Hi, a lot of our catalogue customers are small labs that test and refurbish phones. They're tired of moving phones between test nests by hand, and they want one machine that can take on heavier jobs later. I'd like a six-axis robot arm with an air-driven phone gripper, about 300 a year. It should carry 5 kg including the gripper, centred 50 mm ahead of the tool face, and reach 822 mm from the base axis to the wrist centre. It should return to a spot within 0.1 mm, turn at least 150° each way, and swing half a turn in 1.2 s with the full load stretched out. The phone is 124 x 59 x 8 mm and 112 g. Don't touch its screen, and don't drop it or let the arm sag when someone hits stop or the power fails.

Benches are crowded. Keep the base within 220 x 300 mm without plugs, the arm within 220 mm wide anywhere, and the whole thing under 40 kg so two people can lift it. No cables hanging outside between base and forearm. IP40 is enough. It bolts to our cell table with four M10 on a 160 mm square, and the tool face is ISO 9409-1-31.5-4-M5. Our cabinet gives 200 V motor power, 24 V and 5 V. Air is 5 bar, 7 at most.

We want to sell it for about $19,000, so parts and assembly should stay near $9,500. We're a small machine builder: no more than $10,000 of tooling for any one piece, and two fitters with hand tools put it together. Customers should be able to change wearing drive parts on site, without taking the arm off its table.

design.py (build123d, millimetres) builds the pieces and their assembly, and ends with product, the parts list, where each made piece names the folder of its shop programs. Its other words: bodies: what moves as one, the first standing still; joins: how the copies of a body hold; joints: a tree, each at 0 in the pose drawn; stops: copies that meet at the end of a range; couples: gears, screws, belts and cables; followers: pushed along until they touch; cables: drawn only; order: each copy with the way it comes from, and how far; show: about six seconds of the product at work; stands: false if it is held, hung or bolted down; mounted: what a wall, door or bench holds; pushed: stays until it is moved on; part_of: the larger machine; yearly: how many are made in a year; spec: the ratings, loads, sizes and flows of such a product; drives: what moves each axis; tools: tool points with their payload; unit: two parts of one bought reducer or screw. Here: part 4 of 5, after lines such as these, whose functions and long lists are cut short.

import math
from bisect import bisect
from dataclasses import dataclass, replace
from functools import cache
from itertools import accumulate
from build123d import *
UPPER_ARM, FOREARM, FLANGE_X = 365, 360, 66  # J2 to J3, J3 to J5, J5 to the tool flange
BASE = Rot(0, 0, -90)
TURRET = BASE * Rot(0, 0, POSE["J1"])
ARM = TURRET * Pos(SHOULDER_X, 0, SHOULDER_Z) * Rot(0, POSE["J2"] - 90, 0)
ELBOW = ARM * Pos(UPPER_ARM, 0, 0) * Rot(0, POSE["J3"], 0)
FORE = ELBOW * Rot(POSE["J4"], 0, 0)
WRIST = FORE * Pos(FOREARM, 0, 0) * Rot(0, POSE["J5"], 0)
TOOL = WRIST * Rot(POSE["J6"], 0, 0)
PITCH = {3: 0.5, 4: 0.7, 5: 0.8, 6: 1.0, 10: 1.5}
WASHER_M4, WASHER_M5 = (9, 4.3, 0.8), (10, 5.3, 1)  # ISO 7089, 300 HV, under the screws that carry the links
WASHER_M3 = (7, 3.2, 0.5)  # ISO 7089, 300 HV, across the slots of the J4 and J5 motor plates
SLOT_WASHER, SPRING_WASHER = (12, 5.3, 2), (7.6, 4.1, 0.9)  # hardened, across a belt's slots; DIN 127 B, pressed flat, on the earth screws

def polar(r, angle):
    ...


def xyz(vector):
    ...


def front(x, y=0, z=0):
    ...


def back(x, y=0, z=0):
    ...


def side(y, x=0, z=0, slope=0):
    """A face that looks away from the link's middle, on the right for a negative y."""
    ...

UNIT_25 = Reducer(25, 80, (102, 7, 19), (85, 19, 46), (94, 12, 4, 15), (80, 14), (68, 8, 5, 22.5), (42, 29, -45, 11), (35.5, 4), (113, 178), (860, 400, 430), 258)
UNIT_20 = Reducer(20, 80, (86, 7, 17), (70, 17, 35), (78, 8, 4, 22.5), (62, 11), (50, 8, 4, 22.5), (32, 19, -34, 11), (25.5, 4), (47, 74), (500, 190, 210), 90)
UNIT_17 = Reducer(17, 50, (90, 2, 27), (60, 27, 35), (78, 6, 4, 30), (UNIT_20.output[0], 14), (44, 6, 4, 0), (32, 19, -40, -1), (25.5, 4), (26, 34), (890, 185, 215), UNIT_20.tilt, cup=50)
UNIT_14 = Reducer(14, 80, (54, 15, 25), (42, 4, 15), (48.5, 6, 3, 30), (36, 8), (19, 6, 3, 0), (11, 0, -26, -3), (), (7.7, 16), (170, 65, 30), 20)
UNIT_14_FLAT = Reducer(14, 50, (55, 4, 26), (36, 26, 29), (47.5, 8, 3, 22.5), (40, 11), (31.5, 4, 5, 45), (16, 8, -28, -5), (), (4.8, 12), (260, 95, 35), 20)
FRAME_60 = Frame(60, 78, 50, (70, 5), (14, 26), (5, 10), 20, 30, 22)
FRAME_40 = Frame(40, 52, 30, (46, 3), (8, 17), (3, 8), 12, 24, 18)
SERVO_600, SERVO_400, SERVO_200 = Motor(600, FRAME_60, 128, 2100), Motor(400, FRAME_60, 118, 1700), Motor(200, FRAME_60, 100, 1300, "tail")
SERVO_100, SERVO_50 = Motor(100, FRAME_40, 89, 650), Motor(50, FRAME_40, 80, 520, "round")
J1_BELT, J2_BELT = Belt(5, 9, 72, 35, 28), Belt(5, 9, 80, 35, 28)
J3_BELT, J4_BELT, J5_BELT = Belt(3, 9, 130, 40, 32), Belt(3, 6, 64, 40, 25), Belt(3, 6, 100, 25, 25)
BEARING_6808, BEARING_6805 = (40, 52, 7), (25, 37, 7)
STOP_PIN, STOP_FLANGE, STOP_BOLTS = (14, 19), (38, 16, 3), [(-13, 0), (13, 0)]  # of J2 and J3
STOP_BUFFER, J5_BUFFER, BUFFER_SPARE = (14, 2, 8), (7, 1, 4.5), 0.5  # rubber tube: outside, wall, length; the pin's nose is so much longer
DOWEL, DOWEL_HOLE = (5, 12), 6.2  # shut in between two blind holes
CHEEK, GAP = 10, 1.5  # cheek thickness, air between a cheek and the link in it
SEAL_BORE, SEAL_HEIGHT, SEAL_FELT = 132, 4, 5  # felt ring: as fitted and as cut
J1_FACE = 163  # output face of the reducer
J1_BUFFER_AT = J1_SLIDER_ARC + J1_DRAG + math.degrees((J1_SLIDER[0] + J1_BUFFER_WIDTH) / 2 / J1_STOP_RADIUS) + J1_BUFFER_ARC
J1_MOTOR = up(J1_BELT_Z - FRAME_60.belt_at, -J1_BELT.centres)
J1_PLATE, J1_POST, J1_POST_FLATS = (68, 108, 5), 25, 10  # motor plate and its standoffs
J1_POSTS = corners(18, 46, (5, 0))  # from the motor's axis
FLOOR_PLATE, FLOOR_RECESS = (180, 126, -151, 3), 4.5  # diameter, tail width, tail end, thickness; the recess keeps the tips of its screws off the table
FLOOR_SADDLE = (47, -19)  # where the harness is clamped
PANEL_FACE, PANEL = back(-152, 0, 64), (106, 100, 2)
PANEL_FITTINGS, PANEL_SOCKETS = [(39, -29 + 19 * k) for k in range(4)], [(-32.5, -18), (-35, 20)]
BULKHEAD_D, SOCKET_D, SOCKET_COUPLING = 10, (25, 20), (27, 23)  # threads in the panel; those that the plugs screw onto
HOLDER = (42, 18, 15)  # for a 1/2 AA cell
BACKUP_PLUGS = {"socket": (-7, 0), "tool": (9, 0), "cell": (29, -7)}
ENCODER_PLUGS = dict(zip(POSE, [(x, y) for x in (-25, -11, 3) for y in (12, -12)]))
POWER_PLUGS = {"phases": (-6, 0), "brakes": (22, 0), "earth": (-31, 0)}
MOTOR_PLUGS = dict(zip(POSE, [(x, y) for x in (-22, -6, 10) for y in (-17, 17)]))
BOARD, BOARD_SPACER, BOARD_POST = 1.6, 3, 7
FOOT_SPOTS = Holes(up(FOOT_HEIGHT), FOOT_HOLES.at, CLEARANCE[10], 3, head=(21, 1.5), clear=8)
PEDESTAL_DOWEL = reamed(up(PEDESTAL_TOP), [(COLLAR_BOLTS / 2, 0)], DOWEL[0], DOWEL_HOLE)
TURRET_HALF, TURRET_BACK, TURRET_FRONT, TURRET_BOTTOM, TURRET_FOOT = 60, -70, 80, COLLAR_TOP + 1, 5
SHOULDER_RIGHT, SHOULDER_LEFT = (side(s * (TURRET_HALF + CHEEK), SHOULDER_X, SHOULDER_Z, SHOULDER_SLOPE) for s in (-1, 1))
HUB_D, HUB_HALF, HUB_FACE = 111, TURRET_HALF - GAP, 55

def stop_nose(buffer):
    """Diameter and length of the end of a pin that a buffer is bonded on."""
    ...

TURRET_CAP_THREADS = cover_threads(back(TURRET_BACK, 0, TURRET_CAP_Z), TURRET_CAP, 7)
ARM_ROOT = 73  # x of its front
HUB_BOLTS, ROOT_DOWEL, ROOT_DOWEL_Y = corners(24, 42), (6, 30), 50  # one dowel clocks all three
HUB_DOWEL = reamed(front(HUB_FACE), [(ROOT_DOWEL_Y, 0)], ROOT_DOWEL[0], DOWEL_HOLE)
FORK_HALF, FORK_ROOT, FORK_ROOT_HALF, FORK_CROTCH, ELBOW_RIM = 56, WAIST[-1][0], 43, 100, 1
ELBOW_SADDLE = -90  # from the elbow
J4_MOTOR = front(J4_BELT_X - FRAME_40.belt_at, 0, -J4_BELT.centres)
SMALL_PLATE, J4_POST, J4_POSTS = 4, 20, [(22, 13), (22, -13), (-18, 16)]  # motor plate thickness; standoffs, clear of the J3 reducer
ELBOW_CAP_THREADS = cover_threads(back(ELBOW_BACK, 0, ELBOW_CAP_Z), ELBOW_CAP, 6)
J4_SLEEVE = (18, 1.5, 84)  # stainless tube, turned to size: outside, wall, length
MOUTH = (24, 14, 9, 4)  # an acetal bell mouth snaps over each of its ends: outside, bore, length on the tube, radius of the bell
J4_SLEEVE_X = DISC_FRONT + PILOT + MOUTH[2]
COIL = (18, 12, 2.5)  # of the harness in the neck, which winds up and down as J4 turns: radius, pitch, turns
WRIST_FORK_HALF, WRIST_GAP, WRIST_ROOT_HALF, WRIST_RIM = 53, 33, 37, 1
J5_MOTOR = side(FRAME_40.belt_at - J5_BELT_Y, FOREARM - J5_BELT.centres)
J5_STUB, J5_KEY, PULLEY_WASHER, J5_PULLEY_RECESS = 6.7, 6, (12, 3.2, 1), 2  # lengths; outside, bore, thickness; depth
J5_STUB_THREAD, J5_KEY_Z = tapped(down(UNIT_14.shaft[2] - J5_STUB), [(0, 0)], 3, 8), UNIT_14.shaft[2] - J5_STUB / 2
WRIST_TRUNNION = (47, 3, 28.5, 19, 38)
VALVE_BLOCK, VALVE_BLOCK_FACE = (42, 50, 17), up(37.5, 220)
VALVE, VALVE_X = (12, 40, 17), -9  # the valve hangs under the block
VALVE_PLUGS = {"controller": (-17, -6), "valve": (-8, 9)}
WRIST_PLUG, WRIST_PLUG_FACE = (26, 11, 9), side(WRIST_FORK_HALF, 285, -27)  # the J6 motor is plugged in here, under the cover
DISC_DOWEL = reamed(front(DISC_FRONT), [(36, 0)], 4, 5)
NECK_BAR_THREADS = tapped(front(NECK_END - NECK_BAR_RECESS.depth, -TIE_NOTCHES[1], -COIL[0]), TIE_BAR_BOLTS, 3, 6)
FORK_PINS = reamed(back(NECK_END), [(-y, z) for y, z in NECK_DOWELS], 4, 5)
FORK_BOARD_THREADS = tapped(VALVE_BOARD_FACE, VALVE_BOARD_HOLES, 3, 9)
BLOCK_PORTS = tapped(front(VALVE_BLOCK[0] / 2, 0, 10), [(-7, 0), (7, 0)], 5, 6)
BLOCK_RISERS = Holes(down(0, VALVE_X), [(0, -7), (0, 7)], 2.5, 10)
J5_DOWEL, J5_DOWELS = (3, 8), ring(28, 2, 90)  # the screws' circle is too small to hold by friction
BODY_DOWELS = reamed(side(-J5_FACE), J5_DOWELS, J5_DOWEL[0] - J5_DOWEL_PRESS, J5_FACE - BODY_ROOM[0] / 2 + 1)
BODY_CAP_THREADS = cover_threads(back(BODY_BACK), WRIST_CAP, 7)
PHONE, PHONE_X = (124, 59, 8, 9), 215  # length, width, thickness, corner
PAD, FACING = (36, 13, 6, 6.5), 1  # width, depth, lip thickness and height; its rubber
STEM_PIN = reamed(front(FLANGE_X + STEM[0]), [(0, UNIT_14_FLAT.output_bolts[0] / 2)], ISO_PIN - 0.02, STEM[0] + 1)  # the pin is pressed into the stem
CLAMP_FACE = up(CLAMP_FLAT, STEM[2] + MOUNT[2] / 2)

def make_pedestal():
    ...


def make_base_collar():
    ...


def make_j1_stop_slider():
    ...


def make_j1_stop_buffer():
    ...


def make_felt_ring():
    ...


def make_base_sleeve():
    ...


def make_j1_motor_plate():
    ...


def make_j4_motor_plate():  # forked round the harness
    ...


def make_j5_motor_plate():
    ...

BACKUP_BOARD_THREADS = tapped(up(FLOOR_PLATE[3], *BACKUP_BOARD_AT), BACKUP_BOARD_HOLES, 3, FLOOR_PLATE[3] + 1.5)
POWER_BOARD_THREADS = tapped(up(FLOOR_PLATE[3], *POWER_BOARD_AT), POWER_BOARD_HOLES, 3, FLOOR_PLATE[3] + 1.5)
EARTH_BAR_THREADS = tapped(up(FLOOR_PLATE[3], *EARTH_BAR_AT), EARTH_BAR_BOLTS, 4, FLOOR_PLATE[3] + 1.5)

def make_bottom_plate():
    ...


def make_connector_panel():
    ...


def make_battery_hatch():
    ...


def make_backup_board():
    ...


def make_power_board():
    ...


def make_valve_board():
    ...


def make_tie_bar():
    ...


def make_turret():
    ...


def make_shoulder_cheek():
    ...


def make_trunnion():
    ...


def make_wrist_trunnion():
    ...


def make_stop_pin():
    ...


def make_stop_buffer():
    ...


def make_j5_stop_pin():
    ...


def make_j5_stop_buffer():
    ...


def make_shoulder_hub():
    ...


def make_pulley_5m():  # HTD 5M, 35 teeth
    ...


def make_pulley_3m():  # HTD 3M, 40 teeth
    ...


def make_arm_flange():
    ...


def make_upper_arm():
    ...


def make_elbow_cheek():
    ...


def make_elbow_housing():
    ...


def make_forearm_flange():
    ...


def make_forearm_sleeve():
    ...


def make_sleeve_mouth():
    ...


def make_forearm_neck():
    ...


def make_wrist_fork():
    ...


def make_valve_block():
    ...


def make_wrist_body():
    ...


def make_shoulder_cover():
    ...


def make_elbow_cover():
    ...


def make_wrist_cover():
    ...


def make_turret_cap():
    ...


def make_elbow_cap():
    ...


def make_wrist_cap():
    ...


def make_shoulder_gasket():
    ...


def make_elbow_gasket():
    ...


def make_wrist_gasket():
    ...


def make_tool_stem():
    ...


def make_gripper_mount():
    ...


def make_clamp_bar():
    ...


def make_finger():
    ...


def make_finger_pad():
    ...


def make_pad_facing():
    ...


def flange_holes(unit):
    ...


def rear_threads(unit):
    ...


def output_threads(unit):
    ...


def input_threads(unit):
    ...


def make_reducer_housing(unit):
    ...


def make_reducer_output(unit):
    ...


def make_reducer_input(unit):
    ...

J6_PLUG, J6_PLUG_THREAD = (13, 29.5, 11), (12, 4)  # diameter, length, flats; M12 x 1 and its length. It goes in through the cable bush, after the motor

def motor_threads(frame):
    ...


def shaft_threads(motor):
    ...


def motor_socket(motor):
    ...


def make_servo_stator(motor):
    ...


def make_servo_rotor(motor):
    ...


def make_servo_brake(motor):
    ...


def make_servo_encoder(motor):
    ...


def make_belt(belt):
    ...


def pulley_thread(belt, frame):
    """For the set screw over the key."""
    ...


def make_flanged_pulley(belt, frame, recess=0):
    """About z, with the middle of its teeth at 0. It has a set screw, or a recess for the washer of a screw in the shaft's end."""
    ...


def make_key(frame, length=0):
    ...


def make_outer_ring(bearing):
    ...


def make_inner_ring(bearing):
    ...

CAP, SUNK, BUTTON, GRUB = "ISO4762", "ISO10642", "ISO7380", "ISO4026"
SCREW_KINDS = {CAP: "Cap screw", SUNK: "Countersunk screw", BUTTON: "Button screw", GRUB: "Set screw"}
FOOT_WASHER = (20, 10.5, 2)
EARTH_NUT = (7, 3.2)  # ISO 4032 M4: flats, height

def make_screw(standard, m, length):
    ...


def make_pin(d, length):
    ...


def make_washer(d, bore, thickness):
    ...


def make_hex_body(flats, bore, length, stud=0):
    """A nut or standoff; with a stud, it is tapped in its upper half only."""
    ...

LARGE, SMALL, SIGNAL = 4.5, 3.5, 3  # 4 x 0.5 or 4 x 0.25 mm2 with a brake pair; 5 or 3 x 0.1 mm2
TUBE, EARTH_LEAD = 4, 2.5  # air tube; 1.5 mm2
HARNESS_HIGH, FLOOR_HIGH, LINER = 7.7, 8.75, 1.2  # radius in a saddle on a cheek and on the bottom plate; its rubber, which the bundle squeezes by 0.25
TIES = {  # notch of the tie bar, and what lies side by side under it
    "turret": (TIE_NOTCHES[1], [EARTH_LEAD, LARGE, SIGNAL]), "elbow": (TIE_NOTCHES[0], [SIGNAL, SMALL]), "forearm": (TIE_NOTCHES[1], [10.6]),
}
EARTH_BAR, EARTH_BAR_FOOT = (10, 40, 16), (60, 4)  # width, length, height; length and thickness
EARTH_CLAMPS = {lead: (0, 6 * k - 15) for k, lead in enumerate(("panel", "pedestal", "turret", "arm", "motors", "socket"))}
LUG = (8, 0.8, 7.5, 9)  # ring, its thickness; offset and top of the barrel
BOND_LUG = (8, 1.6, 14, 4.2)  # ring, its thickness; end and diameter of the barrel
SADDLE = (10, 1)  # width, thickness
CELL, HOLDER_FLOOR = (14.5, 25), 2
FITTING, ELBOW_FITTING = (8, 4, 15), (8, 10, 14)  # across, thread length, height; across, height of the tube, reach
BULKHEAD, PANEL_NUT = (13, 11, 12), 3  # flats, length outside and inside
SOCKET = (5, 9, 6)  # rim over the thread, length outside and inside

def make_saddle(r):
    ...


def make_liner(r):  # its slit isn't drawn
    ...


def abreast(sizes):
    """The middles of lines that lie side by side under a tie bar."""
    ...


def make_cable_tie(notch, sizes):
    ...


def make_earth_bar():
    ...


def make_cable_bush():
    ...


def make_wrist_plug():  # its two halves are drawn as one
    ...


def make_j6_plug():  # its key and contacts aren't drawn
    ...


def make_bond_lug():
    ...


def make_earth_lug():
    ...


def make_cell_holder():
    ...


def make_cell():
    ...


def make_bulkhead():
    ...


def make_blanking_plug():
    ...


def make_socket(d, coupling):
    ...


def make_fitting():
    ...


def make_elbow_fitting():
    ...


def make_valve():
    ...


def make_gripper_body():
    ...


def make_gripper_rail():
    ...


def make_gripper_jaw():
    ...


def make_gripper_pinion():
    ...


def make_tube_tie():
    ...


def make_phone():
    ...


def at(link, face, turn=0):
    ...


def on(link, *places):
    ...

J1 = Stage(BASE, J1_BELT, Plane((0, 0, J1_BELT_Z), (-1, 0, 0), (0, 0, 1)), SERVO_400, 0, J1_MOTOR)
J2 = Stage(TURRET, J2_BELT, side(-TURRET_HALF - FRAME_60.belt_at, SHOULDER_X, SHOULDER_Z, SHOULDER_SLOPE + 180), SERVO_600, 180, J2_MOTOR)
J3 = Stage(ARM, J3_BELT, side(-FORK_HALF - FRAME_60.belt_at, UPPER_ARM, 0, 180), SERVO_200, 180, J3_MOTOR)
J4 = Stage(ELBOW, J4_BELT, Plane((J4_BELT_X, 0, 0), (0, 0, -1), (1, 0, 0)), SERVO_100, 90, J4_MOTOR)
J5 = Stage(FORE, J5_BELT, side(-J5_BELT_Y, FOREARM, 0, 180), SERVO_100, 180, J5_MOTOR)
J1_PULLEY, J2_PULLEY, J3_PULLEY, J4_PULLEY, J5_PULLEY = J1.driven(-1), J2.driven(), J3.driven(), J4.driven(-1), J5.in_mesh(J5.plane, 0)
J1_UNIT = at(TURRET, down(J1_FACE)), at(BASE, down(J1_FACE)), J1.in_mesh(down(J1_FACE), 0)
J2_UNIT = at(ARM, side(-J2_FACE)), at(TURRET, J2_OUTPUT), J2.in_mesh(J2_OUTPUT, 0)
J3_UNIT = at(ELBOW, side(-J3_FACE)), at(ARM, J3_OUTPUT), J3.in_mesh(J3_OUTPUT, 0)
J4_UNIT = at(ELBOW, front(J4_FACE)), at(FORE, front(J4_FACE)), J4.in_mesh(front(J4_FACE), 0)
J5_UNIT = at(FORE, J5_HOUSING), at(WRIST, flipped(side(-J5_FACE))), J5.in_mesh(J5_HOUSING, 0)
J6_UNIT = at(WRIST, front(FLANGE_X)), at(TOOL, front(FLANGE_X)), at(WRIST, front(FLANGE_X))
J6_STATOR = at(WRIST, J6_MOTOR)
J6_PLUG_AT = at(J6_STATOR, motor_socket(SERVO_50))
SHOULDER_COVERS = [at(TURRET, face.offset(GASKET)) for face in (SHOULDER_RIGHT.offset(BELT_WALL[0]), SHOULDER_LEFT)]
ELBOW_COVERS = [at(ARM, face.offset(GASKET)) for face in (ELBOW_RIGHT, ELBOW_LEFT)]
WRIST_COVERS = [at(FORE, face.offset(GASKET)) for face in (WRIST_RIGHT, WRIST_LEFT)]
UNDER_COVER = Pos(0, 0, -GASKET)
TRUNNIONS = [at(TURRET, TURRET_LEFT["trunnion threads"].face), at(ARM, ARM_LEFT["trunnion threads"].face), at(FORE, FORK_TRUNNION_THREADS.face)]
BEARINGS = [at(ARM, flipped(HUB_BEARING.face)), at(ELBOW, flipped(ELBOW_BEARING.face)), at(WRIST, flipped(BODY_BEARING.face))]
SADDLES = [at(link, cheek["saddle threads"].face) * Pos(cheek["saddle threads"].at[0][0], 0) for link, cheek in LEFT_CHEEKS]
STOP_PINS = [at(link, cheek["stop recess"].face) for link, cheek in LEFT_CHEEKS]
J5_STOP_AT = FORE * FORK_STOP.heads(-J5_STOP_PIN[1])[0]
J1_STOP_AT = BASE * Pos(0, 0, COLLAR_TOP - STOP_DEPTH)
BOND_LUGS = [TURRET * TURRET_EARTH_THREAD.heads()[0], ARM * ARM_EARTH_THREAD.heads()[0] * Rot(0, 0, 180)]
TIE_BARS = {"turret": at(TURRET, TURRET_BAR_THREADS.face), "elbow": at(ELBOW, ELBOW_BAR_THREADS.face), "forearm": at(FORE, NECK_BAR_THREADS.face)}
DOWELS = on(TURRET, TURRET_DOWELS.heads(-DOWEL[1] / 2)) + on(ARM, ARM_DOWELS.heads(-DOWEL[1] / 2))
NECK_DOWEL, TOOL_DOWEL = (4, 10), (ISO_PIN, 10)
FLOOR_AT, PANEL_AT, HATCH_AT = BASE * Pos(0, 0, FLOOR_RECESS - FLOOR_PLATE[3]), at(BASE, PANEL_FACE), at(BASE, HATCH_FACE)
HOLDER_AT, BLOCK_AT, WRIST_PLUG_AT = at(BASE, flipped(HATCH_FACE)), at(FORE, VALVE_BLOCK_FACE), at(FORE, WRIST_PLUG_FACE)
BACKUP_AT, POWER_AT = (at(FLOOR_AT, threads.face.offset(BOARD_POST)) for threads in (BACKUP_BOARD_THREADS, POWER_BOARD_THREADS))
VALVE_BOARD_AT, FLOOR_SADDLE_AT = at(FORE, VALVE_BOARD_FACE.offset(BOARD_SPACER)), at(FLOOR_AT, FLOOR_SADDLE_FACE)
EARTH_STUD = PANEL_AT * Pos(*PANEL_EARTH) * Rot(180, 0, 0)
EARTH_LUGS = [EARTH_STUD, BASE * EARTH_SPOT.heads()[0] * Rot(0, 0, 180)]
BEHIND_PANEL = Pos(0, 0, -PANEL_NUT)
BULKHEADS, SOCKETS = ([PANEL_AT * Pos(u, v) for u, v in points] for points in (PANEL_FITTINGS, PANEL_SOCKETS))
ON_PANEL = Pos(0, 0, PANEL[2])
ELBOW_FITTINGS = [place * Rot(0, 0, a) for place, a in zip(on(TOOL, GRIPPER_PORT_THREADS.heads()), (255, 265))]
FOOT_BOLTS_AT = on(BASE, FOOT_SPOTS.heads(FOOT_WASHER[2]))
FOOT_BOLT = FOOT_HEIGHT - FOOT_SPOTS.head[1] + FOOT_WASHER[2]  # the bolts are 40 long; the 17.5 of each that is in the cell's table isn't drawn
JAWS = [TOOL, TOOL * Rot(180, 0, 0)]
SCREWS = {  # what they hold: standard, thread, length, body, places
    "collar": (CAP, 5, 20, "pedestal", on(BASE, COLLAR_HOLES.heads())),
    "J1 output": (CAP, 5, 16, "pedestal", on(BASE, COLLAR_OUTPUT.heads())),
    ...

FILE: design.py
WASHERS = {  # sizes, and the screws that have them. Each is captive on its screw, but is drawn with a loose washer's bore
    "Washer M3": (WASHER_M3, ["J4 plate", "J5 plate"]), "Washer M4": (WASHER_M4, ["fork"]), "Washer M5": (WASHER_M5, ["upper arm", "neck"]), "Slot washer": (SLOT_WASHER, ["J1 posts", "J2 motor", "J3 motor"]),
    "Pulley washer": (PULLEY_WASHER, ["J5 pulley"]), "Spring washer": (SPRING_WASHER, ["pedestal earth", "turret earth", "arm earth", "earth bar"]),
}


def washers(name, *more_places):
    sizes, keys = WASHERS[name]
    washer = make_washer(*sizes)
    return [place * washer for place in [*(head * Pos(0, 0, -sizes[2]) for key in keys for head in SCREWS[key][4]), *more_places]]


def screw_places(*size):
    return [place for group in SCREWS.values() if group[:3] == size for place in group[4]]


def screws(*size):
    return [place * make_screw(*size) for place in screw_places(*size)]


# ================================================================ harness, inside
LINKS = {"pedestal": BASE, "turret": TURRET, "upper arm": ARM, "elbow": ELBOW, "forearm": FORE, "wrist": WRIST, "flange": TOOL}
BENDS, TRUNK_BEND = 3.1, 20.5  # of a single line, in diameters; radius of the bundle's middle
TRUNK_ASIDE = 1.5  # from the J1 axis, so that the turret's own lines leave the sleeve beside it
BLACK, GREY, AIR, EARTH = "black rubber", "grey rubber", "blue plastic", "#9ab52a plastic"
LINES = {  # diameter, finish, height at which it leaves the bundle for its plug, and its place in the bundle: in the pedestal, from the turret on, and through J4
    "J2 power": (LARGE, BLACK, 79, [(-5.6, 0.1), (-9, 0)]),
    "J2 encoder": (SIGNAL, GREY, 69, [(-5.1, 3.8), (-6.8, 4.7)]),
    "turret earth": (EARTH_LEAD, EARTH, 91, [(-5.6, -3.4), (-6.8, -3.6)]),
    "J3 power": (LARGE, BLACK, 77, [(-1.3, -1.4), (-4.5, -0.1)]),
    "J3 encoder": (SIGNAL, GREY, 63, [(-2.1, 4.4), (-3.8, 3.6)]),
    "arm earth": (EARTH_LEAD, EARTH, 61, [(6.6, -0.2), (5.2, -1)]),
    "J4 power": (SMALL, BLACK, 89, [(-3.2, -5.2), (-3.1, -3.9)]),
    "J4 encoder": (SIGNAL, GREY, 55, [(-0.1, -6.3), (-0.2, -5.2)]),
    "J5 power": (SMALL, BLACK, 47, [(3.2, 5.2), (2, 4.6), (1.7, 3.1)]),
    "J5 encoder": (SIGNAL, GREY, 59, [(0.1, 6.3), (-1.2, 5.1), (-1.5, 3.5)]),
    "J6 power": (SMALL, BLACK, 51, [(5.5, 2.6), (4.5, 2.2), (3.5, -0.1)]),
    "J6 encoder": (SIGNAL, GREY, 87, [(1.5, -3.8), (-0.3, -1.9), (-2.4, -2.9)]),
    "tool": (SIGNAL, GREY, 49, [(3.4, 0.1), (2.3, -0.3), (0.2, 0.2)]),
    "air in": (TUBE, AIR, 65, [(0.7, 2.3), (-0.6, 1.6), (-3.3, 0.5)]),
    "air out": (TUBE, AIR, 75, [(4.9, -3.1), (3, -3.7), (1.1, -3.1)]),
}


def point(body, *place):
    return body, (LINKS[body] * Pos(*place)).position


def stations(bends, radius):
    """Body, point and heading along a line of corners, each rounded."""
    way = [(bends[0][0], bends[0][1], (bends[1][1] - bends[0][1]).normalized())]
    for (_, a), (body, b), (_, c) in zip(bends, bends[1:], bends[2:]):
        u, v = (b - a).normalized(), (c - b).normalized()
        half = math.radians(u.get_angle(v)) / 2
        way.append((body, b - u * radius * math.tan(half), u))
        if half > 0.5:
            way.append((body, b + (v - u).normalized() * radius * (1 / math.cos(half) - 1), (u + v).normalized()))
        way.append((body, b + v * radius * math.tan(half), v))
    way.append((bends[-1][0], bends[-1][1], (bends[-1][1] - bends[-2][1]).normalized()))
    return [way[0]] + [here for before, here in zip(way, way[1:]) if (here[1] - before[1]).length > 1]


def on_cheek(link, face, u, v):
    return point(link, *face.from_local_coords((u, v, HARNESS_HIGH)))


def on_coil(turn):
    """It widens from the J4 axis in its first turn, and ends under the tie bar."""
    (radius, pitch, turns), grown_to = COIL, math.sin(math.pi / 2 * min(turn, 1))
    start, end = J4_SLEEVE_X + MOUTH[3], NECK_BAR_THREADS.face.origin.X - TIES["forearm"][1][0] / 2
    return point("forearm", start + pitch * turn + (end - start - pitch * turns) * grown_to, *polar(radius * grown_to**2, 360 * (turn - turns) - 90))


def coil(steps=8):
    turns = [k / steps for k in range(1, round(COIL[2] * steps))]
    return [(*on_coil(t), (on_coil(t + 0.01)[1] - on_coil(t - 0.01)[1]).normalized()) for t in turns] + [(*on_coil(COIL[2]), Plane(TIE_BARS["forearm"]).x_dir)]


ELBOW_HARNESS, FLOOR_Z = FORK_HALF + CHEEK + HARNESS_HIGH, FLOOR_RECESS + FLOOR_HIGH
SLEEVE_EXIT, ARM_EXIT, ELBOW_ENTRY, NECK_EXIT = point("turret", 0, 0, 212), point("upper arm", UPPER_ARM + ELBOW_SADDLE + 6, ELBOW_HARNESS, 0), point("elbow", 0, 54, 0), on_coil(COIL[2])
SLACK_TURN = [(FLOOR_SADDLE[0], 40, 100), (-42, 42, 104), (-42, -41, 108), (0, -41, 110), (0, TRUNK_ASIDE, 112)]  # round the pedestal, for J1
TRUNK = stations([
    *(point("pedestal", FLOOR_SADDLE[0], y, FLOOR_Z + z) for y, z in ((-45, TRUNK_BEND + 2), (-45, 0), (SLACK_TURN[0][1], 0))), *(point("pedestal", *p) for p in SLACK_TURN),
    point("turret", TRUNK_ASIDE, 0, 232), point("turret", 41, 20, 232), point("turret", 41, 20, 273),
    point("turret", 41, TURRET_HALF + CHEEK + HARNESS_HIGH, 273), on_cheek("turret", SHOULDER_LEFT, -70, 0), on_cheek("turret", SHOULDER_LEFT, 0, 0),
    point("upper arm", 0, 0, 0), point("upper arm", 184.5, 0, 0), point("upper arm", 184.5, 45, 0),
    point("upper arm", 213, ELBOW_HARNESS, 0), ARM_EXIT, point("upper arm", UPPER_ARM, ELBOW_HARNESS, 0), point("elbow", 0, 0, 0), on_coil(0),
], TRUNK_BEND) + coil()


def nearest(place):
    return min(range(len(TRUNK)), key=lambda k: (TRUNK[k][1] - place[1]).length)


def beside(way, offset):
    """A cable that follows a line of stations without twisting."""
    heading, cable = way[0][2], []
    for body, middle, along in way:
        if heading.get_angle(along) > 0.01:
            offset = offset.rotate(Axis((0, 0, 0), heading.cross(along)), heading.get_angle(along))
        heading = along
        cable.append((body, middle + offset, along))
    return cable


def strand(name, last):
    """One line of the trunk, as far as the station nearest to a point. The bundle closes up where lines have left it."""
    middle, line = nearest(SLEEVE_EXIT), []
    for place, end in zip(LINES[name][3], (middle, nearest(ELBOW_ENTRY) + 1, len(TRUNK))):
        line += (beside(TRUNK[middle::-1], Vector(place))[:0:-1] + beside(TRUNK[middle:], Vector(place)))[len(line):end]
    return line[:nearest(last) + 1]


def branch(station, run, bends, radius):
    """Leaves a station straight ahead, or backward with a negative run."""
    body, start, heading = station
    return stations([(body, start), (bends[0][0], start + heading * run), *bends], radius)


def backward(way):
    return [(body, place, -heading) for body, place, heading in way[::-1]]


def lead(d, finish, *bends):
    """A line that passes no joint."""
    return d, finish, stations(bends, BENDS * d)


def in_pedestal(*places):
    return [point("pedestal", *place) for place in places]


def from_socket(k, y, z, out):
    """Off the back of the power socket, 0, or the signal socket, 1."""
    (u, v), x = PANEL_SOCKETS[k], PANEL_FACE.origin.X + SOCKET[2]
    return in_pedestal(*((x + run, y - u, z + v + PANEL_FACE.origin.Z) for run in (0, out)))


TERMINALS = {
    **{f"{joint} power": POWER_AT * Pos(*place, BOARD) for joint, place in MOTOR_PLUGS.items()}, **{name: POWER_AT * Pos(*place, BOARD) for name, place in POWER_PLUGS.items()},
    **{f"{joint} encoder": BACKUP_AT * Pos(*place, BOARD) for joint, place in ENCODER_PLUGS.items()}, **{name: BACKUP_AT * Pos(*place, BOARD) for name, place in BACKUP_PLUGS.items()},
    **{f"{name} earth": at(FLOOR_AT, EARTH_BAR_THREADS.face) * Pos(*place, EARTH_BAR[2] - 6) for name, place in EARTH_CLAMPS.items()},
}
UNIONS = {"air in": PANEL_FITTINGS[0], "air out": PANEL_FITTINGS[1]}


def to_terminal(name, height):
    """Down into a plug or an earth clamp; an air line goes past them to its union."""
    if name in UNIONS:
        (u, v), x = UNIONS[name], PANEL_FACE.origin.X + BULKHEAD[2]
        return in_pedestal((-5, -56, height), *((x + run, -u, v + PANEL_FACE.origin.Z) for run in (85, 0)))
    end = TERMINALS[name].position
    return [("pedestal", Vector(end.X, end.Y, height)), ("pedestal", end)]


def harness(name, last, run, *bends):
    """From its terminal through the trunk, and off it to its end."""
    (d, finish, height, _), trunk = LINES[name], strand(name, last)
    feed = branch(trunk[0], trunk[0][1].Z - height, to_terminal(name, height), BENDS * d)
    return d, finish, backward(feed)[:-1] + trunk + branch(trunk[-1], run, bends, BENDS * d)[1:]


def to_motor(body, stage, v, out=17):
    face = at(stage.stator, motor_socket(stage.motor))
    return [(body, (face * Pos(0, v, z)).position) for z in (out, 0)]


def along_bar(body, k, *places):
    """The k-th line under a tie bar, so far from the bar's first screw."""
    return [(body, (TIE_BARS[body] * Pos(x, *abreast(TIES[body][1])[k])).position) for x in places]


def back_to_j3(x, z):
    """The J3 motor's lines turn round beyond the elbow's saddle."""
    return [point("upper arm", along, ELBOW_HARNESS - 3, z) for along in (x, UPPER_ARM + ELBOW_SADDLE - 15)]


def bond_end(body, k, out):
    return [(body, (BOND_LUGS[k] * Pos(BOND_LUG[2] + x, 0, BOND_LUG[3] / 2)).position) for x in (out, -5)]


def on_wrist_plug(end, out, rise=0):
    return "forearm", (WRIST_PLUG_AT * Pos(end * (WRIST_PLUG[0] / 2 + out), 0, WRIST_PLUG[2] / 2 + rise)).position


def to_wrist_plug(x, y, rise):
    return [point("forearm", x, y, -20), point("forearm", x, WRIST_FORK_HALF + WRIST_PLUG[2] / 2 + rise, -14), on_wrist_plug(-1, 18, rise), on_wrist_plug(-1, 0, rise)]


def to_valve_board(plug, out):
    return [("forearm", (VALVE_BOARD_AT * Pos(*VALVE_PLUGS[plug], BOARD + z)).position) for z in (out, 0)]


def from_lug(k, out):
    return [("pedestal", (EARTH_LUGS[k] * Pos(LUG[2], 0, LUG[3] + z)).position) for z in (-2, out)]


def to_valve(k, y):
    x, port = VALVE_BLOCK_FACE.origin.X + VALVE_X, BLOCK_RISERS.at[k][1]
    return [point("forearm", x, y, -2), point("forearm", x, port, 8), point("forearm", x, port, VALVE_BLOCK_FACE.origin.Z - VALVE[2])]


TUBE_LOOP = [point("forearm", 300, -22, 50), point("forearm", 344, -42, 53), *(point("wrist", *p) for p in ((-13, -56, 45), (14, -73, 27), (36, -74, -6), (63, -77, -40), (90, -66, -55)))]
TUBE_PAIR = [Plane(b[1], (c[1] - a[1]).cross(b[1] - WRIST.position), c[1] - a[1]) for a, b, c in zip(TUBE_LOOP, TUBE_LOOP[1:], TUBE_LOOP[2:])]
TUBE_TIES = (0, -1)  # of those places


def tool_tube(k, middle, heading):
    """Outside, from the valve block round the wrist beside its twin, then in a loop of its own to the gripper."""
    start = Plane(at(BLOCK_AT, BLOCK_PORTS.face) * Pos(*BLOCK_PORTS.at[1 - k], FITTING[2]))
    end = Plane(ELBOW_FITTINGS[k] * Pos(ELBOW_FITTING[2], 0, ELBOW_FITTING[1]))
    return [("forearm", start.origin, start.z_dir), ("forearm", start.from_local_coords((-18, 2, 45)), start.z_dir - start.x_dir * 0.7),
            *((body, pair.from_local_coords(((k - 0.5) * (TUBE - 0.6), 0)), pair.z_dir) for (body, _), pair in zip(TUBE_LOOP[1:], TUBE_PAIR)),
            (*point("wrist", *middle), (WRIST * Pos(*heading)).position - WRIST.position), ("flange", end.origin, -end.x_dir)]


# The J6 motor's leads leave its plug along the J5 axis and make a slack turn round it, under the cover, to the wrist plug.
LOOP_Y, LOOP_APART = 60.5, (FORE * Pos(0, 0, 1.65)).position - FORE.position
WRIST_LOOP = stations([on_wrist_plug(1, 0), on_wrist_plug(1, 20), *(point("forearm", FOREARM + x, LOOP_Y, z) for x, z in ((18, -16), (21.5, 23), (-2.5, 23), (0, 0))),
                       ("wrist", (J6_PLUG_AT * Pos(0, 0, J6_PLUG[1])).position)], BENDS * SMALL)
ROUTES = {  # where each line leaves the trunk, how far it runs straight on, and its corners from there
    "J2 power": (SLEEVE_EXIT, 16, *along_bar("turret", 1, 15, 62), to_motor("turret", J2, 1.5)[1]),
    "J2 encoder": (SLEEVE_EXIT, 16, *along_bar("turret", 2, 15, 62), to_motor("turret", J2, -2.5)[1]),
    "turret earth": (SLEEVE_EXIT, 16, *along_bar("turret", 0, 15, 55), *bond_end("turret", 0, 5)),
    "J3 power": (ARM_EXIT, 17, *back_to_j3(298, 34), *to_motor("upper arm", J3, 2, 27)),
    "J3 encoder": (ARM_EXIT, 11, *back_to_j3(292, 29), *to_motor("upper arm", J3, -2.5, 27)),
    "arm earth": (ARM_EXIT, 7, *bond_end("upper arm", 1, 7)),
    "J4 power": (ELBOW_ENTRY, 19, *along_bar("elbow", 1, 10, 48), point("elbow", -40, -12, 10), *to_motor("elbow", J4, -2, 36)),
    "J4 encoder": (ELBOW_ENTRY, 21, *along_bar("elbow", 0, 10, 52), point("elbow", -39, -16, 14), *to_motor("elbow", J4, 2, 40)),
    "J5 power": (NECK_EXIT, 24, point("forearm", 206, 24, -14), *to_motor("forearm", J5, 2, 21)),
    "J5 encoder": (NECK_EXIT, 26, point("forearm", 208, 29, -14), *to_motor("forearm", J5, -2)),
    "J6 power": (NECK_EXIT, 24, *to_wrist_plug(212, 21, 2)),
    "J6 encoder": (NECK_EXIT, 22, *to_wrist_plug(216, 19, -2)),
    "tool": (NECK_EXIT, 16, point("forearm", 215, 16, -20), point("forearm", 215, 62, 6), *to_valve_board("controller", 17.4)),
    "air in": (NECK_EXIT, 26, *to_valve(1, 29)),
    "air out": (NECK_EXIT, 16, *to_valve(0, 16)),
}
CABLES = {  # diameter, finish, stations
    "phases": lead(7, BLACK, *from_socket(0, 3, 0, 6), *in_pedestal((-118, 38, 52), (-70, 38, 56)), *to_terminal("phases", 58)),
    "brakes": lead(3.5, BLACK, *from_socket(0, 3, 6.5, 6), *in_pedestal((-118, 38, 59), (-70, 38, 63)), *to_terminal("brakes", 65)),
    "signals": lead(5, GREY, *from_socket(1, 0, 0, 6), *in_pedestal((-118, 37, 84), (-62, 37, 84)), *to_terminal("socket", 84)),
    "socket earth": lead(EARTH_LEAD, EARTH, *from_socket(0, 0, -7, 6), *in_pedestal((-125, 37, 34), (-68, 37, 30)), *to_terminal("socket earth", 30)),
    "motors earth": lead(EARTH_LEAD, EARTH, *to_terminal("earth", 42)[::-1], *to_terminal("motors earth", 42)),
    "panel earth": lead(EARTH_LEAD, EARTH, *from_lug(0, 7.5), *in_pedestal((-134.5, -34, 26), (-118, -40, 26), (-62, -38, 29)), *to_terminal("panel earth", 29)),
    "pedestal earth": lead(EARTH_LEAD, EARTH, *from_lug(1, 128), *in_pedestal((-40, -50, 29), (-52, -25, 34)), *to_terminal("pedestal earth", 34)),
    "cell": lead(2.5, "red plastic", *(("pedestal", (HOLDER_AT * Pos(HOLDER[0] / 2 + x, 0, 9)).position) for x in (0, 20)), *in_pedestal((-52, 42, 89)), *to_terminal("cell", 89)),
    "J1 power": lead(LARGE, BLACK, *to_motor("pedestal", J1, -2)[::-1], *to_terminal("J1 power", 66)),
    "J1 encoder": lead(SIGNAL, GREY, *to_motor("pedestal", J1, 2.5)[::-1], *to_terminal("J1 encoder", 70)),
    **{name: harness(name, *route) for name, route in ROUTES.items()},
    "J6 power lead": (SMALL, BLACK, beside(WRIST_LOOP, -LOOP_APART)),
    "J6 encoder lead": (SIGNAL, GREY, beside(WRIST_LOOP, LOOP_APART)),
    "valve": lead(2.5, "red plastic", *to_valve_board("valve", 13)[::-1], *(point("forearm", *p) for p in ((223, 57.6, -13), (223, 30, 12), (211, 36, 25), (211, VALVE[1] / 2, 25)))),
    "open": (TUBE, "#ddd8c4 plastic", tool_tube(0, (103, -62, -48), (0.85, 0.42, 0.35))),
    "close": (TUBE, "#ddd8c4 plastic", tool_tube(1, (114, -66, -65), (0.92, 0.4, 0.05))),
}


# ================================================================ assembly
if __name__ == "__main__":
    reducer_25, reducer_20, reducer_17, reducer_14, reducer_flat = (
        (make_reducer_housing(unit), make_reducer_output(unit), make_reducer_input(unit)) for unit in (UNIT_25, UNIT_20, UNIT_17, UNIT_14, UNIT_14_FLAT))
    servo_600, servo_400, servo_200, servo_100, servo_50 = (
        (make_servo_stator(motor), make_servo_rotor(motor), make_servo_brake(motor), make_servo_encoder(motor)) for motor in (SERVO_600, SERVO_400, SERVO_200, SERVO_100, SERVO_50))

    def each(places, piece):
        return [place * piece for place in places]

    assembly = Compound(children=[
        BASE * make_pedestal(),  # Pedestal-1
        BASE * make_base_collar(),  # Base collar-1
        Pos(0, 0, TURRET_BOTTOM - SEAL_HEIGHT) * make_felt_ring(),  # Felt ring-1
        *each(on(BASE, PEDESTAL_DOWEL.heads(-DOWEL[1] / 2)), make_pin(*DOWEL)),  # Collar dowel
        J1_STOP_AT * make_j1_stop_slider(),  # J1 stop slider-1
        *each([J1_STOP_AT * Rot(0, 0, way * J1_BUFFER_AT) for way in (1, -1)], make_j1_stop_buffer()),  # J1 stop buffer
        at(BASE, J1_MOTOR) * make_j1_motor_plate(),  # J1 motor plate-1
        *each([at(BASE, J1_MOTOR) * Pos(x, y, J1_PLATE[2]) for x, y in J1_POSTS], make_hex_body(J1_POST_FLATS, 5, J1_POST)),  # J1 standoff
        FLOOR_AT * make_bottom_plate(),  # Bottom plate-1
        FLOOR_SADDLE_AT * make_saddle(FLOOR_HIGH),  # Floor saddle-1
        at(FLOOR_SADDLE_AT, front(-SADDLE[0] / 2, 0, FLOOR_HIGH)) * make_liner(FLOOR_HIGH),  # Floor liner-1
        BACKUP_AT * make_backup_board(),  # Backup board-1
        POWER_AT * make_power_board(),  # Power board-1
        *each(on(FLOOR_AT, BACKUP_BOARD_THREADS.heads(), POWER_BOARD_THREADS.heads()), make_washer(6, 3.2, BOARD_POST)),  # Board post
        at(FLOOR_AT, EARTH_BAR_THREADS.face) * make_earth_bar(),  # Earth bar-1
        PANEL_AT * make_connector_panel(),  # Connector panel-1
        *each([place * ON_PANEL for place in BULKHEADS], make_bulkhead()),  # Air union
        *each([place * BEHIND_PANEL for place in BULKHEADS], make_hex_body(BULKHEAD[0], BULKHEAD_D, PANEL_NUT)),  # Air union nut
        *each([place * Pos(0, 0, -BULKHEAD[2]) for place in BULKHEADS[len(UNIONS):]], make_blanking_plug()),  # Blanking plug
        SOCKETS[0] * ON_PANEL * make_socket(SOCKET_D[0], SOCKET_COUPLING[0]),  # Power socket-1
        SOCKETS[0] * BEHIND_PANEL * make_washer(SOCKET_D[0] + SOCKET[0], SOCKET_D[0], PANEL_NUT),  # Power socket nut-1
        SOCKETS[1] * ON_PANEL * make_socket(SOCKET_D[1], SOCKET_COUPLING[1]),  # Signal socket-1
        SOCKETS[1] * BEHIND_PANEL * make_washer(SOCKET_D[1] + SOCKET[0], SOCKET_D[1], PANEL_NUT),  # Signal socket nut-1
        *each(EARTH_LUGS, make_earth_lug()),  # Earth lug
        *each(BOND_LUGS, make_bond_lug()),  # Bond lug
        EARTH_STUD * Pos(0, 0, LUG[1] + SPRING_WASHER[2]) * make_hex_body(EARTH_NUT[0], 4, EARTH_NUT[1]),  # Earth nut-1
        HATCH_AT * make_battery_hatch(),  # Battery hatch-1
        HOLDER_AT * make_cell_holder(),  # Cell holder-1
        HOLDER_AT * Pos(0, 0, HOLDER_FLOOR + CELL[0] / 2) * make_cell(),  # Cell-1
        *each(on(BASE, FOOT_SPOTS.heads()), make_washer(*FOOT_WASHER)),  # Foot washer
        *each(FOOT_BOLTS_AT, make_screw(CAP, 10, FOOT_BOLT)),  # Foot bolt
        TURRET * make_turret(),  # Turret-1
        TURRET * Pos(0, 0, J1_FACE + UNIT_25.length) * make_base_sleeve(),  # Base sleeve-1
        TURRET * make_shoulder_cheek(),  # Shoulder cheek-1
        *each(SHOULDER_COVERS, make_shoulder_cover()),  # Shoulder cover
        *each([place * UNDER_COVER for place in SHOULDER_COVERS], make_shoulder_gasket()),  # Shoulder gasket
        at(TURRET, TURRET_CAP_THREADS.face) * make_turret_cap(),  # Turret cap-1
        ARM * make_shoulder_hub(),  # Shoulder hub-1
        ARM * make_arm_flange(),  # Arm flange-1
        *each(on(ARM, HUB_DOWEL.heads((ARM_ROOT - HUB_FACE - ROOT_DOWEL[1]) / 2)), make_pin(*ROOT_DOWEL)),  # Arm dowel
        ARM * make_upper_arm(),  # Upper arm-1
        ARM * make_elbow_cheek(),  # Elbow cheek-1
        *each(ELBOW_COVERS, make_elbow_cover()),  # Elbow cover
        *each([place * UNDER_COVER for place in ELBOW_COVERS], make_elbow_gasket()),  # Elbow gasket
        ELBOW * make_elbow_housing(),  # Elbow housing-1
        at(ELBOW, ELBOW_CAP_THREADS.face) * make_elbow_cap(),  # Elbow cap-1
        at(ELBOW, J4_MOTOR) * make_j4_motor_plate(),  # J4 motor plate-1
        *each(on(J4_UNIT[0], rear_threads(UNIT_17)[0].heads()), make_hex_body(5.5, 3, J4_POST, 6)),  # J4 standoff
        FORE * make_forearm_flange(),  # Forearm flange-1
        at(FORE, back(J4_SLEEVE_X)) * make_forearm_sleeve(),  # Forearm sleeve-1
        *each([at(FORE, front(J4_SLEEVE_X)), at(FORE, back(J4_SLEEVE_X - J4_SLEEVE[2]))], make_sleeve_mouth()),  # Sleeve mouth
        FORE * make_forearm_neck(),  # Forearm neck-1
        FORE * make_wrist_fork(),  # Wrist fork-1
        at(FORE, J5_MOTOR) * make_j5_motor_plate(),  # J5 motor plate-1
        *each(WRIST_COVERS, make_wrist_cover()),  # Wrist cover
        *each([place * UNDER_COVER for place in WRIST_COVERS], make_wrist_gasket()),  # Wrist gasket
        BLOCK_AT * make_valve_block(),  # Valve block-1
        BLOCK_AT * Pos(VALVE_X, 0) * make_valve(),  # Valve-1
        *each(on(BLOCK_AT, BLOCK_PORTS.heads()), make_fitting()),  # Straight fitting
        VALVE_BOARD_AT * make_valve_board(),  # Valve board-1
        WRIST_PLUG_AT * make_wrist_plug(),  # Wrist plug-1
        J6_PLUG_AT * make_j6_plug(),  # J6 plug-1
        J5_STOP_AT * make_j5_stop_pin(),  # J5 stop pin-1
        J5_STOP_AT * Pos(0, 0, -stop_nose(J5_BUFFER)[1]) * make_j5_stop_buffer(),  # J5 stop buffer-1
        *each(on(WRIST, BODY_DOWELS.heads(-J5_DOWEL[1] / 2)), make_pin(*J5_DOWEL)),  # J5 dowel
        *each(on(FORE, FORK_BOARD_THREADS.heads()), make_washer(6, 3.2, BOARD_SPACER)),  # Board spacer
        WRIST * make_wrist_body(),  # Wrist body-1
        at(WRIST, BODY_CAP_THREADS.face) * make_wrist_cap(),  # Wrist cap-1
        TOOL * make_tool_stem(),  # Tool stem-1
        TOOL * make_gripper_mount(),  # Gripper mount-1
        at(TOOL, CLAMP_FACE) * make_clamp_bar(),  # Clamp bar-1
        TOOL * make_gripper_body(),  # Gripper body-1
        TOOL * make_gripper_rail(),  # Gripper rail-1

        *each(JAWS, make_gripper_jaw()),  # Gripper jaw
        TOOL * make_gripper_pinion(),  # Gripper pinion-1
        *each(JAWS, make_finger()),  # Finger
        *each(JAWS, make_finger_pad()),  # Finger pad
        *each([at(jaw, side(PHONE[0] / 2, PHONE_X + PAD[3] / 2)) for jaw in JAWS], make_pad_facing()),  # Pad facing
        *each(ELBOW_FITTINGS, make_elbow_fitting()),  # Elbow fitting
        *each([TUBE_PAIR[k].location for k in TUBE_TIES], make_tube_tie()),  # Tube tie
        TOOL * make_phone(),  # Phone-1
        *each(TRUNNIONS[:2], make_trunnion()),  # Trunnion
        TRUNNIONS[2] * make_wrist_trunnion(),  # Wrist trunnion-1
        TRUNNIONS[2] * Pos(0, 0, WRIST_TRUNNION[1]) * make_cable_bush(),  # Cable bush-1
        *each(BEARINGS[:2], make_outer_ring(BEARING_6808)),  # Bearing 6808 outer ring
        *each(BEARINGS[:2], make_inner_ring(BEARING_6808)),  # Bearing 6808 inner ring
        BEARINGS[2] * make_outer_ring(BEARING_6805),  # Bearing 6805 outer ring-1
        BEARINGS[2] * make_inner_ring(BEARING_6805),  # Bearing 6805 inner ring-1
        *each(SADDLES, make_saddle(HARNESS_HIGH)),  # Harness saddle
        *each([at(saddle, front(-SADDLE[0] / 2, 0, HARNESS_HIGH)) for saddle in SADDLES], make_liner(HARNESS_HIGH)),  # Harness liner
        *each(TIE_BARS.values(), make_tie_bar()),  # Tie bar
        TIE_BARS["turret"] * make_cable_tie(*TIES["turret"]),  # Turret tie-1
        TIE_BARS["elbow"] * make_cable_tie(*TIES["elbow"]),  # Elbow tie-1
        TIE_BARS["forearm"] * make_cable_tie(*TIES["forearm"]),  # Forearm tie-1
        *each(STOP_PINS, make_stop_pin()),  # Stop pin
        *each([pin * Pos(0, 0, -STOP_PIN[1]) for pin in STOP_PINS], make_stop_buffer()),  # Stop buffer
        *each(DOWELS, make_pin(*DOWEL)),  # Cheek dowel
        *each(on(FORE, FORK_PINS.heads(-4.5), DISC_DOWEL.heads(-4.5)), make_pin(*NECK_DOWEL)),  # Neck dowel
        *each(on(TOOL, STEM_PIN.heads(-TOOL_DOWEL[1])), make_pin(*TOOL_DOWEL)),  # Tool dowel
        *each([J1_UNIT[0], J2_UNIT[0]], reducer_25[0]),  # Base reducer housing
        *each([J1_UNIT[1], J2_UNIT[1]], reducer_25[1]),  # Base reducer output
        *each([J1_UNIT[2], J2_UNIT[2]], reducer_25[2]),  # Base reducer input
        J3_UNIT[0] * reducer_20[0],  # J3 reducer housing-1
        J3_UNIT[1] * reducer_20[1],  # J3 reducer output-1
        J3_UNIT[2] * reducer_20[2],  # J3 reducer input-1
        J4_UNIT[0] * reducer_17[0],  # J4 reducer housing-1
        J4_UNIT[1] * reducer_17[1],  # J4 reducer output-1
        J4_UNIT[2] * reducer_17[2],  # J4 reducer input-1
        J5_UNIT[0] * reducer_14[0],  # J5 reducer housing-1
        J5_UNIT[1] * reducer_14[1],  # J5 reducer output-1
        J5_UNIT[2] * reducer_14[2],  # J5 reducer input-1
        J6_UNIT[0] * reducer_flat[0],  # J6 reducer housing-1
        J6_UNIT[1] * reducer_flat[1],  # J6 reducer output-1
        J6_UNIT[2] * reducer_flat[2],  # J6 reducer input-1
        J1.stator * servo_400[0],  # J1 motor stator-1
        J1.rotor * servo_400[1],  # J1 motor rotor-1
        J1.stator * servo_400[2],  # J1 motor brake-1
        J1.stator * servo_400[3],  # J1 motor encoder-1
        J2.stator * servo_600[0],  # J2 motor stator-1
        J2.rotor * servo_600[1],  # J2 motor rotor-1
        J2.stator * servo_600[2],  # J2 motor brake-1
        J2.stator * servo_600[3],  # J2 motor encoder-1
        J3.stator * servo_200[0],  # J3 motor stator-1
        J3.rotor * servo_200[1],  # J3 motor rotor-1
        J3.stator * servo_200[2],  # J3 motor brake-1
        J3.stator * servo_200[3],  # J3 motor encoder-1
        *each([J4.stator, J5.stator], servo_100[0]),  # Forearm motor stator
        *each([J4.rotor, J5.rotor], servo_100[1]),  # Forearm motor rotor
        *each([J4.stator, J5.stator], servo_100[2]),  # Forearm motor brake
        *each([J4.stator, J5.stator], servo_100[3]),  # Forearm motor encoder
        J6_STATOR * servo_50[0],  # J6 motor stator-1
        J6_STATOR * servo_50[1],  # J6 motor rotor-1
        J6_STATOR * servo_50[2],  # J6 motor brake-1
        J6_STATOR * servo_50[3],  # J6 motor encoder-1
        *each([J1.driver, J2.driver, J3.driver], make_key(FRAME_60)),  # Large key
        *each([J4.driver, J5.driver, J6_STATOR * Pos(0, 0, FRAME_40.belt_at)], make_key(FRAME_40)),  # Small key
        J5_UNIT[2] * Pos(0, 0, J5_KEY_Z) * make_key(FRAME_40, J5_KEY),  # Short key-1
        *each([J1_PULLEY, J2_PULLEY], make_pulley_5m()),  # Hollow pulley 5M
        *each([J3_PULLEY, J4_PULLEY], make_pulley_3m()),  # Hollow pulley 3M
        *each([J1.driver, J2.driver], make_flanged_pulley(J1_BELT, FRAME_60)),  # Pulley 28 teeth
        J3.driver * make_flanged_pulley(J3_BELT, FRAME_60),  # Pulley 32 teeth-1
        *each([J4.driver, J5.driver], make_flanged_pulley(J5_BELT, FRAME_40)),  # Pulley 25 teeth
        J5_PULLEY * make_flanged_pulley(J5_BELT, FRAME_40, J5_PULLEY_RECESS),  # Recessed pulley 25 teeth-1
        at(J1.link, J1.plane) * make_belt(J1_BELT),  # J1 belt-1
        at(J2.link, J2.plane) * make_belt(J2_BELT),  # J2 belt-1
        at(J3.link, J3.plane) * make_belt(J3_BELT),  # J3 belt-1
        at(J4.link, J4.plane) * make_belt(J4_BELT),  # J4 belt-1
        at(J5.link, J5.plane) * make_belt(J5_BELT),  # J5 belt-1
        *screws(CAP, 3, 8),  # Cap screw M3x8
        *screws(CAP, 3, 10),  # Cap screw M3x10
        *screws(CAP, 3, 12),  # Cap screw M3x12
        *screws(CAP, 3, 16),  # Cap screw M3x16
        *screws(CAP, 3, 20),  # Cap screw M3x20
        *screws(CAP, 3, 25),  # Cap screw M3x25
        *screws(CAP, 4, 10),  # Cap screw M4x10
        *screws(CAP, 4, 12),  # Cap screw M4x12
        *screws(CAP, 4, 16),  # Cap screw M4x16
        *screws(CAP, 4, 20),  # Cap screw M4x20
        *screws(CAP, 5, 12),  # Cap screw M5x12
        *screws(CAP, 5, 16),  # Cap screw M5x16
        *screws(CAP, 5, 20),  # Cap screw M5x20
        *screws(CAP, 6, 16),  # Cap screw M6x16
        *screws(CAP, 6, 20),  # Cap screw M6x20
        *screws(SUNK, 3, 5),  # Countersunk screw M3x5
        *screws(SUNK, 3, 8),  # Countersunk screw M3x8
        *screws(SUNK, 4, 10),  # Countersunk screw M4x10
        *screws(BUTTON, 3, 4),  # Button screw M3x4
        *screws(BUTTON, 3, 8),  # Button screw M3x8
        *screws(BUTTON, 3, 10),  # Button screw M3x10
        *screws(BUTTON, 3, 12),  # Button screw M3x12
        *screws(BUTTON, 4, 8),  # Button screw M4x8
        *screws(BUTTON, 4, 10),  # Button screw M4x10
        *screws(GRUB, 3, 4),  # Set screw M3x4
        *screws(GRUB, 4, 4),  # Set screw M4x4
        *washers("Washer M3"),  # Washer M3
        *washers("Washer M4"),  # Washer M4
        *washers("Washer M5"),  # Washer M5
        *washers("Slot washer"),  # Slot washer
        *washers("Pulley washer"),  # Pulley washer
        *washers("Spring washer", EARTH_STUD * Pos(0, 0, LUG[1])),  # Spring washer
    ])


# ================================================================ product
def screw_name(standard, m, length):
    return f"{SCREW_KINDS[standard]} M{m}x{length}"


def numbered(name, count, first=1):
    return [f"{name}-{k}" for k in range(first, first + count)]


def screws_of(key):
    """The copies of a group of screws."""
    before = list(SCREWS.values())[:list(SCREWS).index(key)]
    return numbered(screw_name(*SCREWS[key][:3]), len(SCREWS[key][4]), 1 + sum(len(group[4]) for group in before if group[:3] == SCREWS[key][:3]))


def washers_of(key):
    """The copies under a group of screws."""
    return [copy for name, (_, keys) in WASHERS.items() if key in keys for copy in numbered(name, len(SCREWS[key][4]), 1 + sum(len(SCREWS[before][4]) for before in keys[:keys.index(key)]))]


WHITE, BLUE, CASTING, BAR = "#e4e6e1 paint", "#6f9fd8 plastic", "aluminium A356", "aluminium 6061-T6"
# The foundry delivers the castings in temper T6 (ASTM B26): stops, seats and threads are sized for a yield of 165 MPa.
MADE = {
    **{name: (CASTING, WHITE) for name in ("Pedestal", "Turret", "Shoulder hub", "Upper arm", "Elbow housing", "Forearm neck", "Wrist fork", "Wrist body")},
    **{name: (BAR, WHITE) for name in ("Base collar", "Shoulder cheek", "Arm flange", "Elbow cheek", "Forearm flange", "Valve block")},
    **{name: (BAR, "aluminium") for name in ("Hollow pulley 5M", "Hollow pulley 3M", "Tool stem", "Gripper mount")},
    **{name: ("steel C45", "blackened steel") for name in ("Trunnion", "Wrist trunnion")},
    **{name: ("mild steel S235", "zinc steel") for name in ("J1 motor plate", "J4 motor plate", "J5 motor plate", "Bottom plate", "Tie bar")},
    **{name: ("ABS", BLUE) for name in ("Shoulder cover", "Elbow cover", "Wrist cover")},
    **{name: ("ABS", "#e4e6e1 plastic") for name in ("Turret cap", "Elbow cap", "Wrist cap")},
    **{name: ("foam", "black rubber") for name in ("Shoulder gasket", "Elbow gasket", "Wrist gasket")},
    **{name: ("rubber NBR", "black rubber") for name in ("Stop buffer", "J1 stop buffer", "J5 stop buffer", "Pad facing")},
    **{name: ("FR4", "green") for name in ("Backup board", "Power board", "Valve board")},
    "Connector panel": ("mild steel S235", WHITE), "Battery hatch": ("mild steel S235", "black paint"),
    **{name: ("acetal (POM)", "white plastic") for name in ("Base sleeve", "Sleeve mouth")},
    "Clamp bar": ("steel C45", "zinc steel"), "Finger": ("structural steel S355", "zinc steel"), "Finger pad": (BAR, "black anodised aluminium"),
    **{name: ("alloy steel 42CrMo4", "blackened steel") for name in ("Stop pin", "J5 stop pin")},
    "J1 stop slider": ("structural steel S355", "zinc steel"), "Felt ring": ("felt", "black felt"), "Forearm sleeve": ("stainless steel 304", "stainless steel"),
}


def bought(name, material, finish, grams, *holes, **more):
    threads = [thread for group in holes if group.kind == "tapped" for thread in group.threads()] + more.pop("threads", [])
    return {"bought": name, "material": material, "finish": finish, "grams": round(grams, 1), **({"threads": threads} if threads else {}), **more}


def axial_thread(male, d, start, end, pitch=None):
    return {"male": male, "d": d, "pitch": pitch or PITCH[d], "from": [0, 0, start], "to": [0, 0, end]}


def reducer_pieces(name, unit, kind, finish="grey steel"):
    title = f"strain wave reducer, {kind} {unit.size}, {unit.ratio} to 1, {unit.torque[0]} N m largest average, peak {unit.torque[1]} N m, in a housing made to order, with seals and a crossed roller bearing for {unit.tilt} N m"
    return {f"{name} housing": bought(title, "alloy steel", finish, unit.grams[0], flange_holes(unit), *rear_threads(unit)),
            f"{name} output": bought(title, "bearing steel", "bright steel", unit.grams[1], output_threads(unit)),
            f"{name} input": bought(title, "alloy steel", "bright steel", unit.grams[2], *input_threads(unit))}


def servo_pieces(name, motor):
    title = f"AC servo motor 200 V {motor.watts} W, {motor.torque:.2f} N m, 6000 rpm, frame {motor.frame.square}, with 24 V brake and 17 bit absolute encoder"
    title += {"side": "", "tail": ", socket at its tail", "round": ", flush round socket"}[motor.outlet] + ", short robot type with tapped flange, made to order"
    mouth, (d, depth) = motor_socket(motor), J6_PLUG_THREAD
    socket = [{"male": False, "d": d, "pitch": 1, "from": xyz(mouth.origin), "to": xyz(mouth.offset(-depth).origin)}] if motor.outlet == "round" else []
    return {f"{name} stator": bought(title, "aluminium and laminated steel", "black paint", 0.55 * motor.grams, motor_threads(motor.frame), threads=socket),
            f"{name} rotor": bought(title, "steel with neodymium magnets", "bright steel", 0.17 * motor.grams, *shaft_threads(motor)),
            f"{name} brake": bought(title, "steel", "dark grey paint", 0.23 * motor.grams),
            f"{name} encoder": bought(title, "PBT", "#a02020 plastic", 0.05 * motor.grams)}


def belt_piece(belt):
    length = belt.teeth * belt.pitch
    return bought(f"timing belt HTD {belt.pitch}M, {belt.width} wide, endless, {length} long, {belt.teeth} teeth", "rubber", "black rubber", length * belt.width * belt.pitch / 1400, flexible=True)


def pulley_piece(belt, frame, grams):
    return bought(f"timing pulley HTD {belt.pitch}M, {belt.driver} teeth, {belt.width} mm belt, flanged, bore {frame.shaft[0]} with keyway", "aluminium 6061", "aluminium", grams, pulley_thread(belt, frame))


def saddle_pieces(name, r):
    title = f"cable saddle {2 * (r - LINER):.0f}, two holes, steel with a slit EPDM liner"
    return {f"{name} saddle": bought(title, "steel", "zinc steel", 0.6 * r), f"{name} liner": bought(title, "rubber EPDM", "black rubber", 0.08 * r)}


def socket_pieces(name, title, d, grams):
    return {name: bought(title, "brass", "nickel", grams, threads=[axial_thread(True, d, 0, -PANEL[2] - SOCKET[2], 1.5)]),
            f"{name} nut": bought(title, "brass", "nickel", grams / 9, threads=[axial_thread(False, d, 0, PANEL_NUT, 1.5)])}


BEARING_NAME = "ball bearing 6808-2RS, 40 x 52 x 7"
GRIPPER_NAME, UNION_NAME = "pneumatic parallel gripper with double-acting cylinder and closing spring, bore 20, rack and pinion, stroke 10, 42 N at 5 bar, 10 N without air", "push-in bulkhead union M10 x 1, 4 mm tube, 10 bar"
BOUGHT = {
    **reducer_pieces("Base reducer", UNIT_25, "high-torque hollow unit"),
    **reducer_pieces("J3 reducer", UNIT_20, "hollow unit"), **reducer_pieces("J4 reducer", UNIT_17, "hollow unit", "#4a4846 paint"),
    **reducer_pieces("J5 reducer", UNIT_14, "flat unit with input shaft"), **reducer_pieces("J6 reducer", UNIT_14_FLAT, "flat unit with ISO 9409 flange", "blackened steel"),
    **servo_pieces("J1 motor", SERVO_400), **servo_pieces("J2 motor", SERVO_600), **servo_pieces("J3 motor", SERVO_200),
    **servo_pieces("Forearm motor", SERVO_100), **servo_pieces("J6 motor", SERVO_50),
    **{f"{name} belt": belt_piece(stage.belt) for name, stage in (("J1", J1), ("J2", J2), ("J3", J3), ("J4", J4), ("J5", J5))},
    "Pulley 28 teeth": pulley_piece(J1_BELT, FRAME_60, 40), "Pulley 32 teeth": pulley_piece(J3_BELT, FRAME_60, 18), "Pulley 25 teeth": pulley_piece(J5_BELT, FRAME_40, 9),
    "Recessed pulley 25 teeth": bought("timing pulley HTD 3M, 25 teeth, 6 mm belt, flanged, bore 8 with keyway, counterbored 12.5 x 2", "aluminium 6061", "aluminium", 8.5),
    "Short key": bought("parallel key DIN6885 B 3 x 3 x 6", "steel C45", "bright steel", 0.4),
    "Large key": bought("parallel key DIN6885 B 5 x 5 x 10", "steel C45", "bright steel", 2), "Small key": bought("parallel key DIN6885 B 3 x 3 x 8", "steel C45", "bright steel", 0.6),
    "Bearing 6808 outer ring": bought(BEARING_NAME, "bearing steel", "ground steel", 20), "Bearing 6808 inner ring": bought(BEARING_NAME, "bearing steel", "ground steel", 13),
    "Bearing 6805 outer ring": {"bought": "BEARING 6805"}, "Bearing 6805 inner ring": {"bought": "BEARING 6805"},
    "J1 standoff": bought("hexagon standoff M5 x 25, female-female, 10 across flats", "steel", "zinc steel", 13, threads=[axial_thread(False, 5, 0, J1_POST / 2), axial_thread(False, 5, J1_POST, J1_POST / 2)]),
    "J4 standoff": bought("hexagon standoff M3 x 20, male-female, 5.5 across flats", "steel", "zinc steel", 5, threads=[axial_thread(True, 3, 0, -6), axial_thread(False, 3, J4_POST, J4_POST / 2)]),
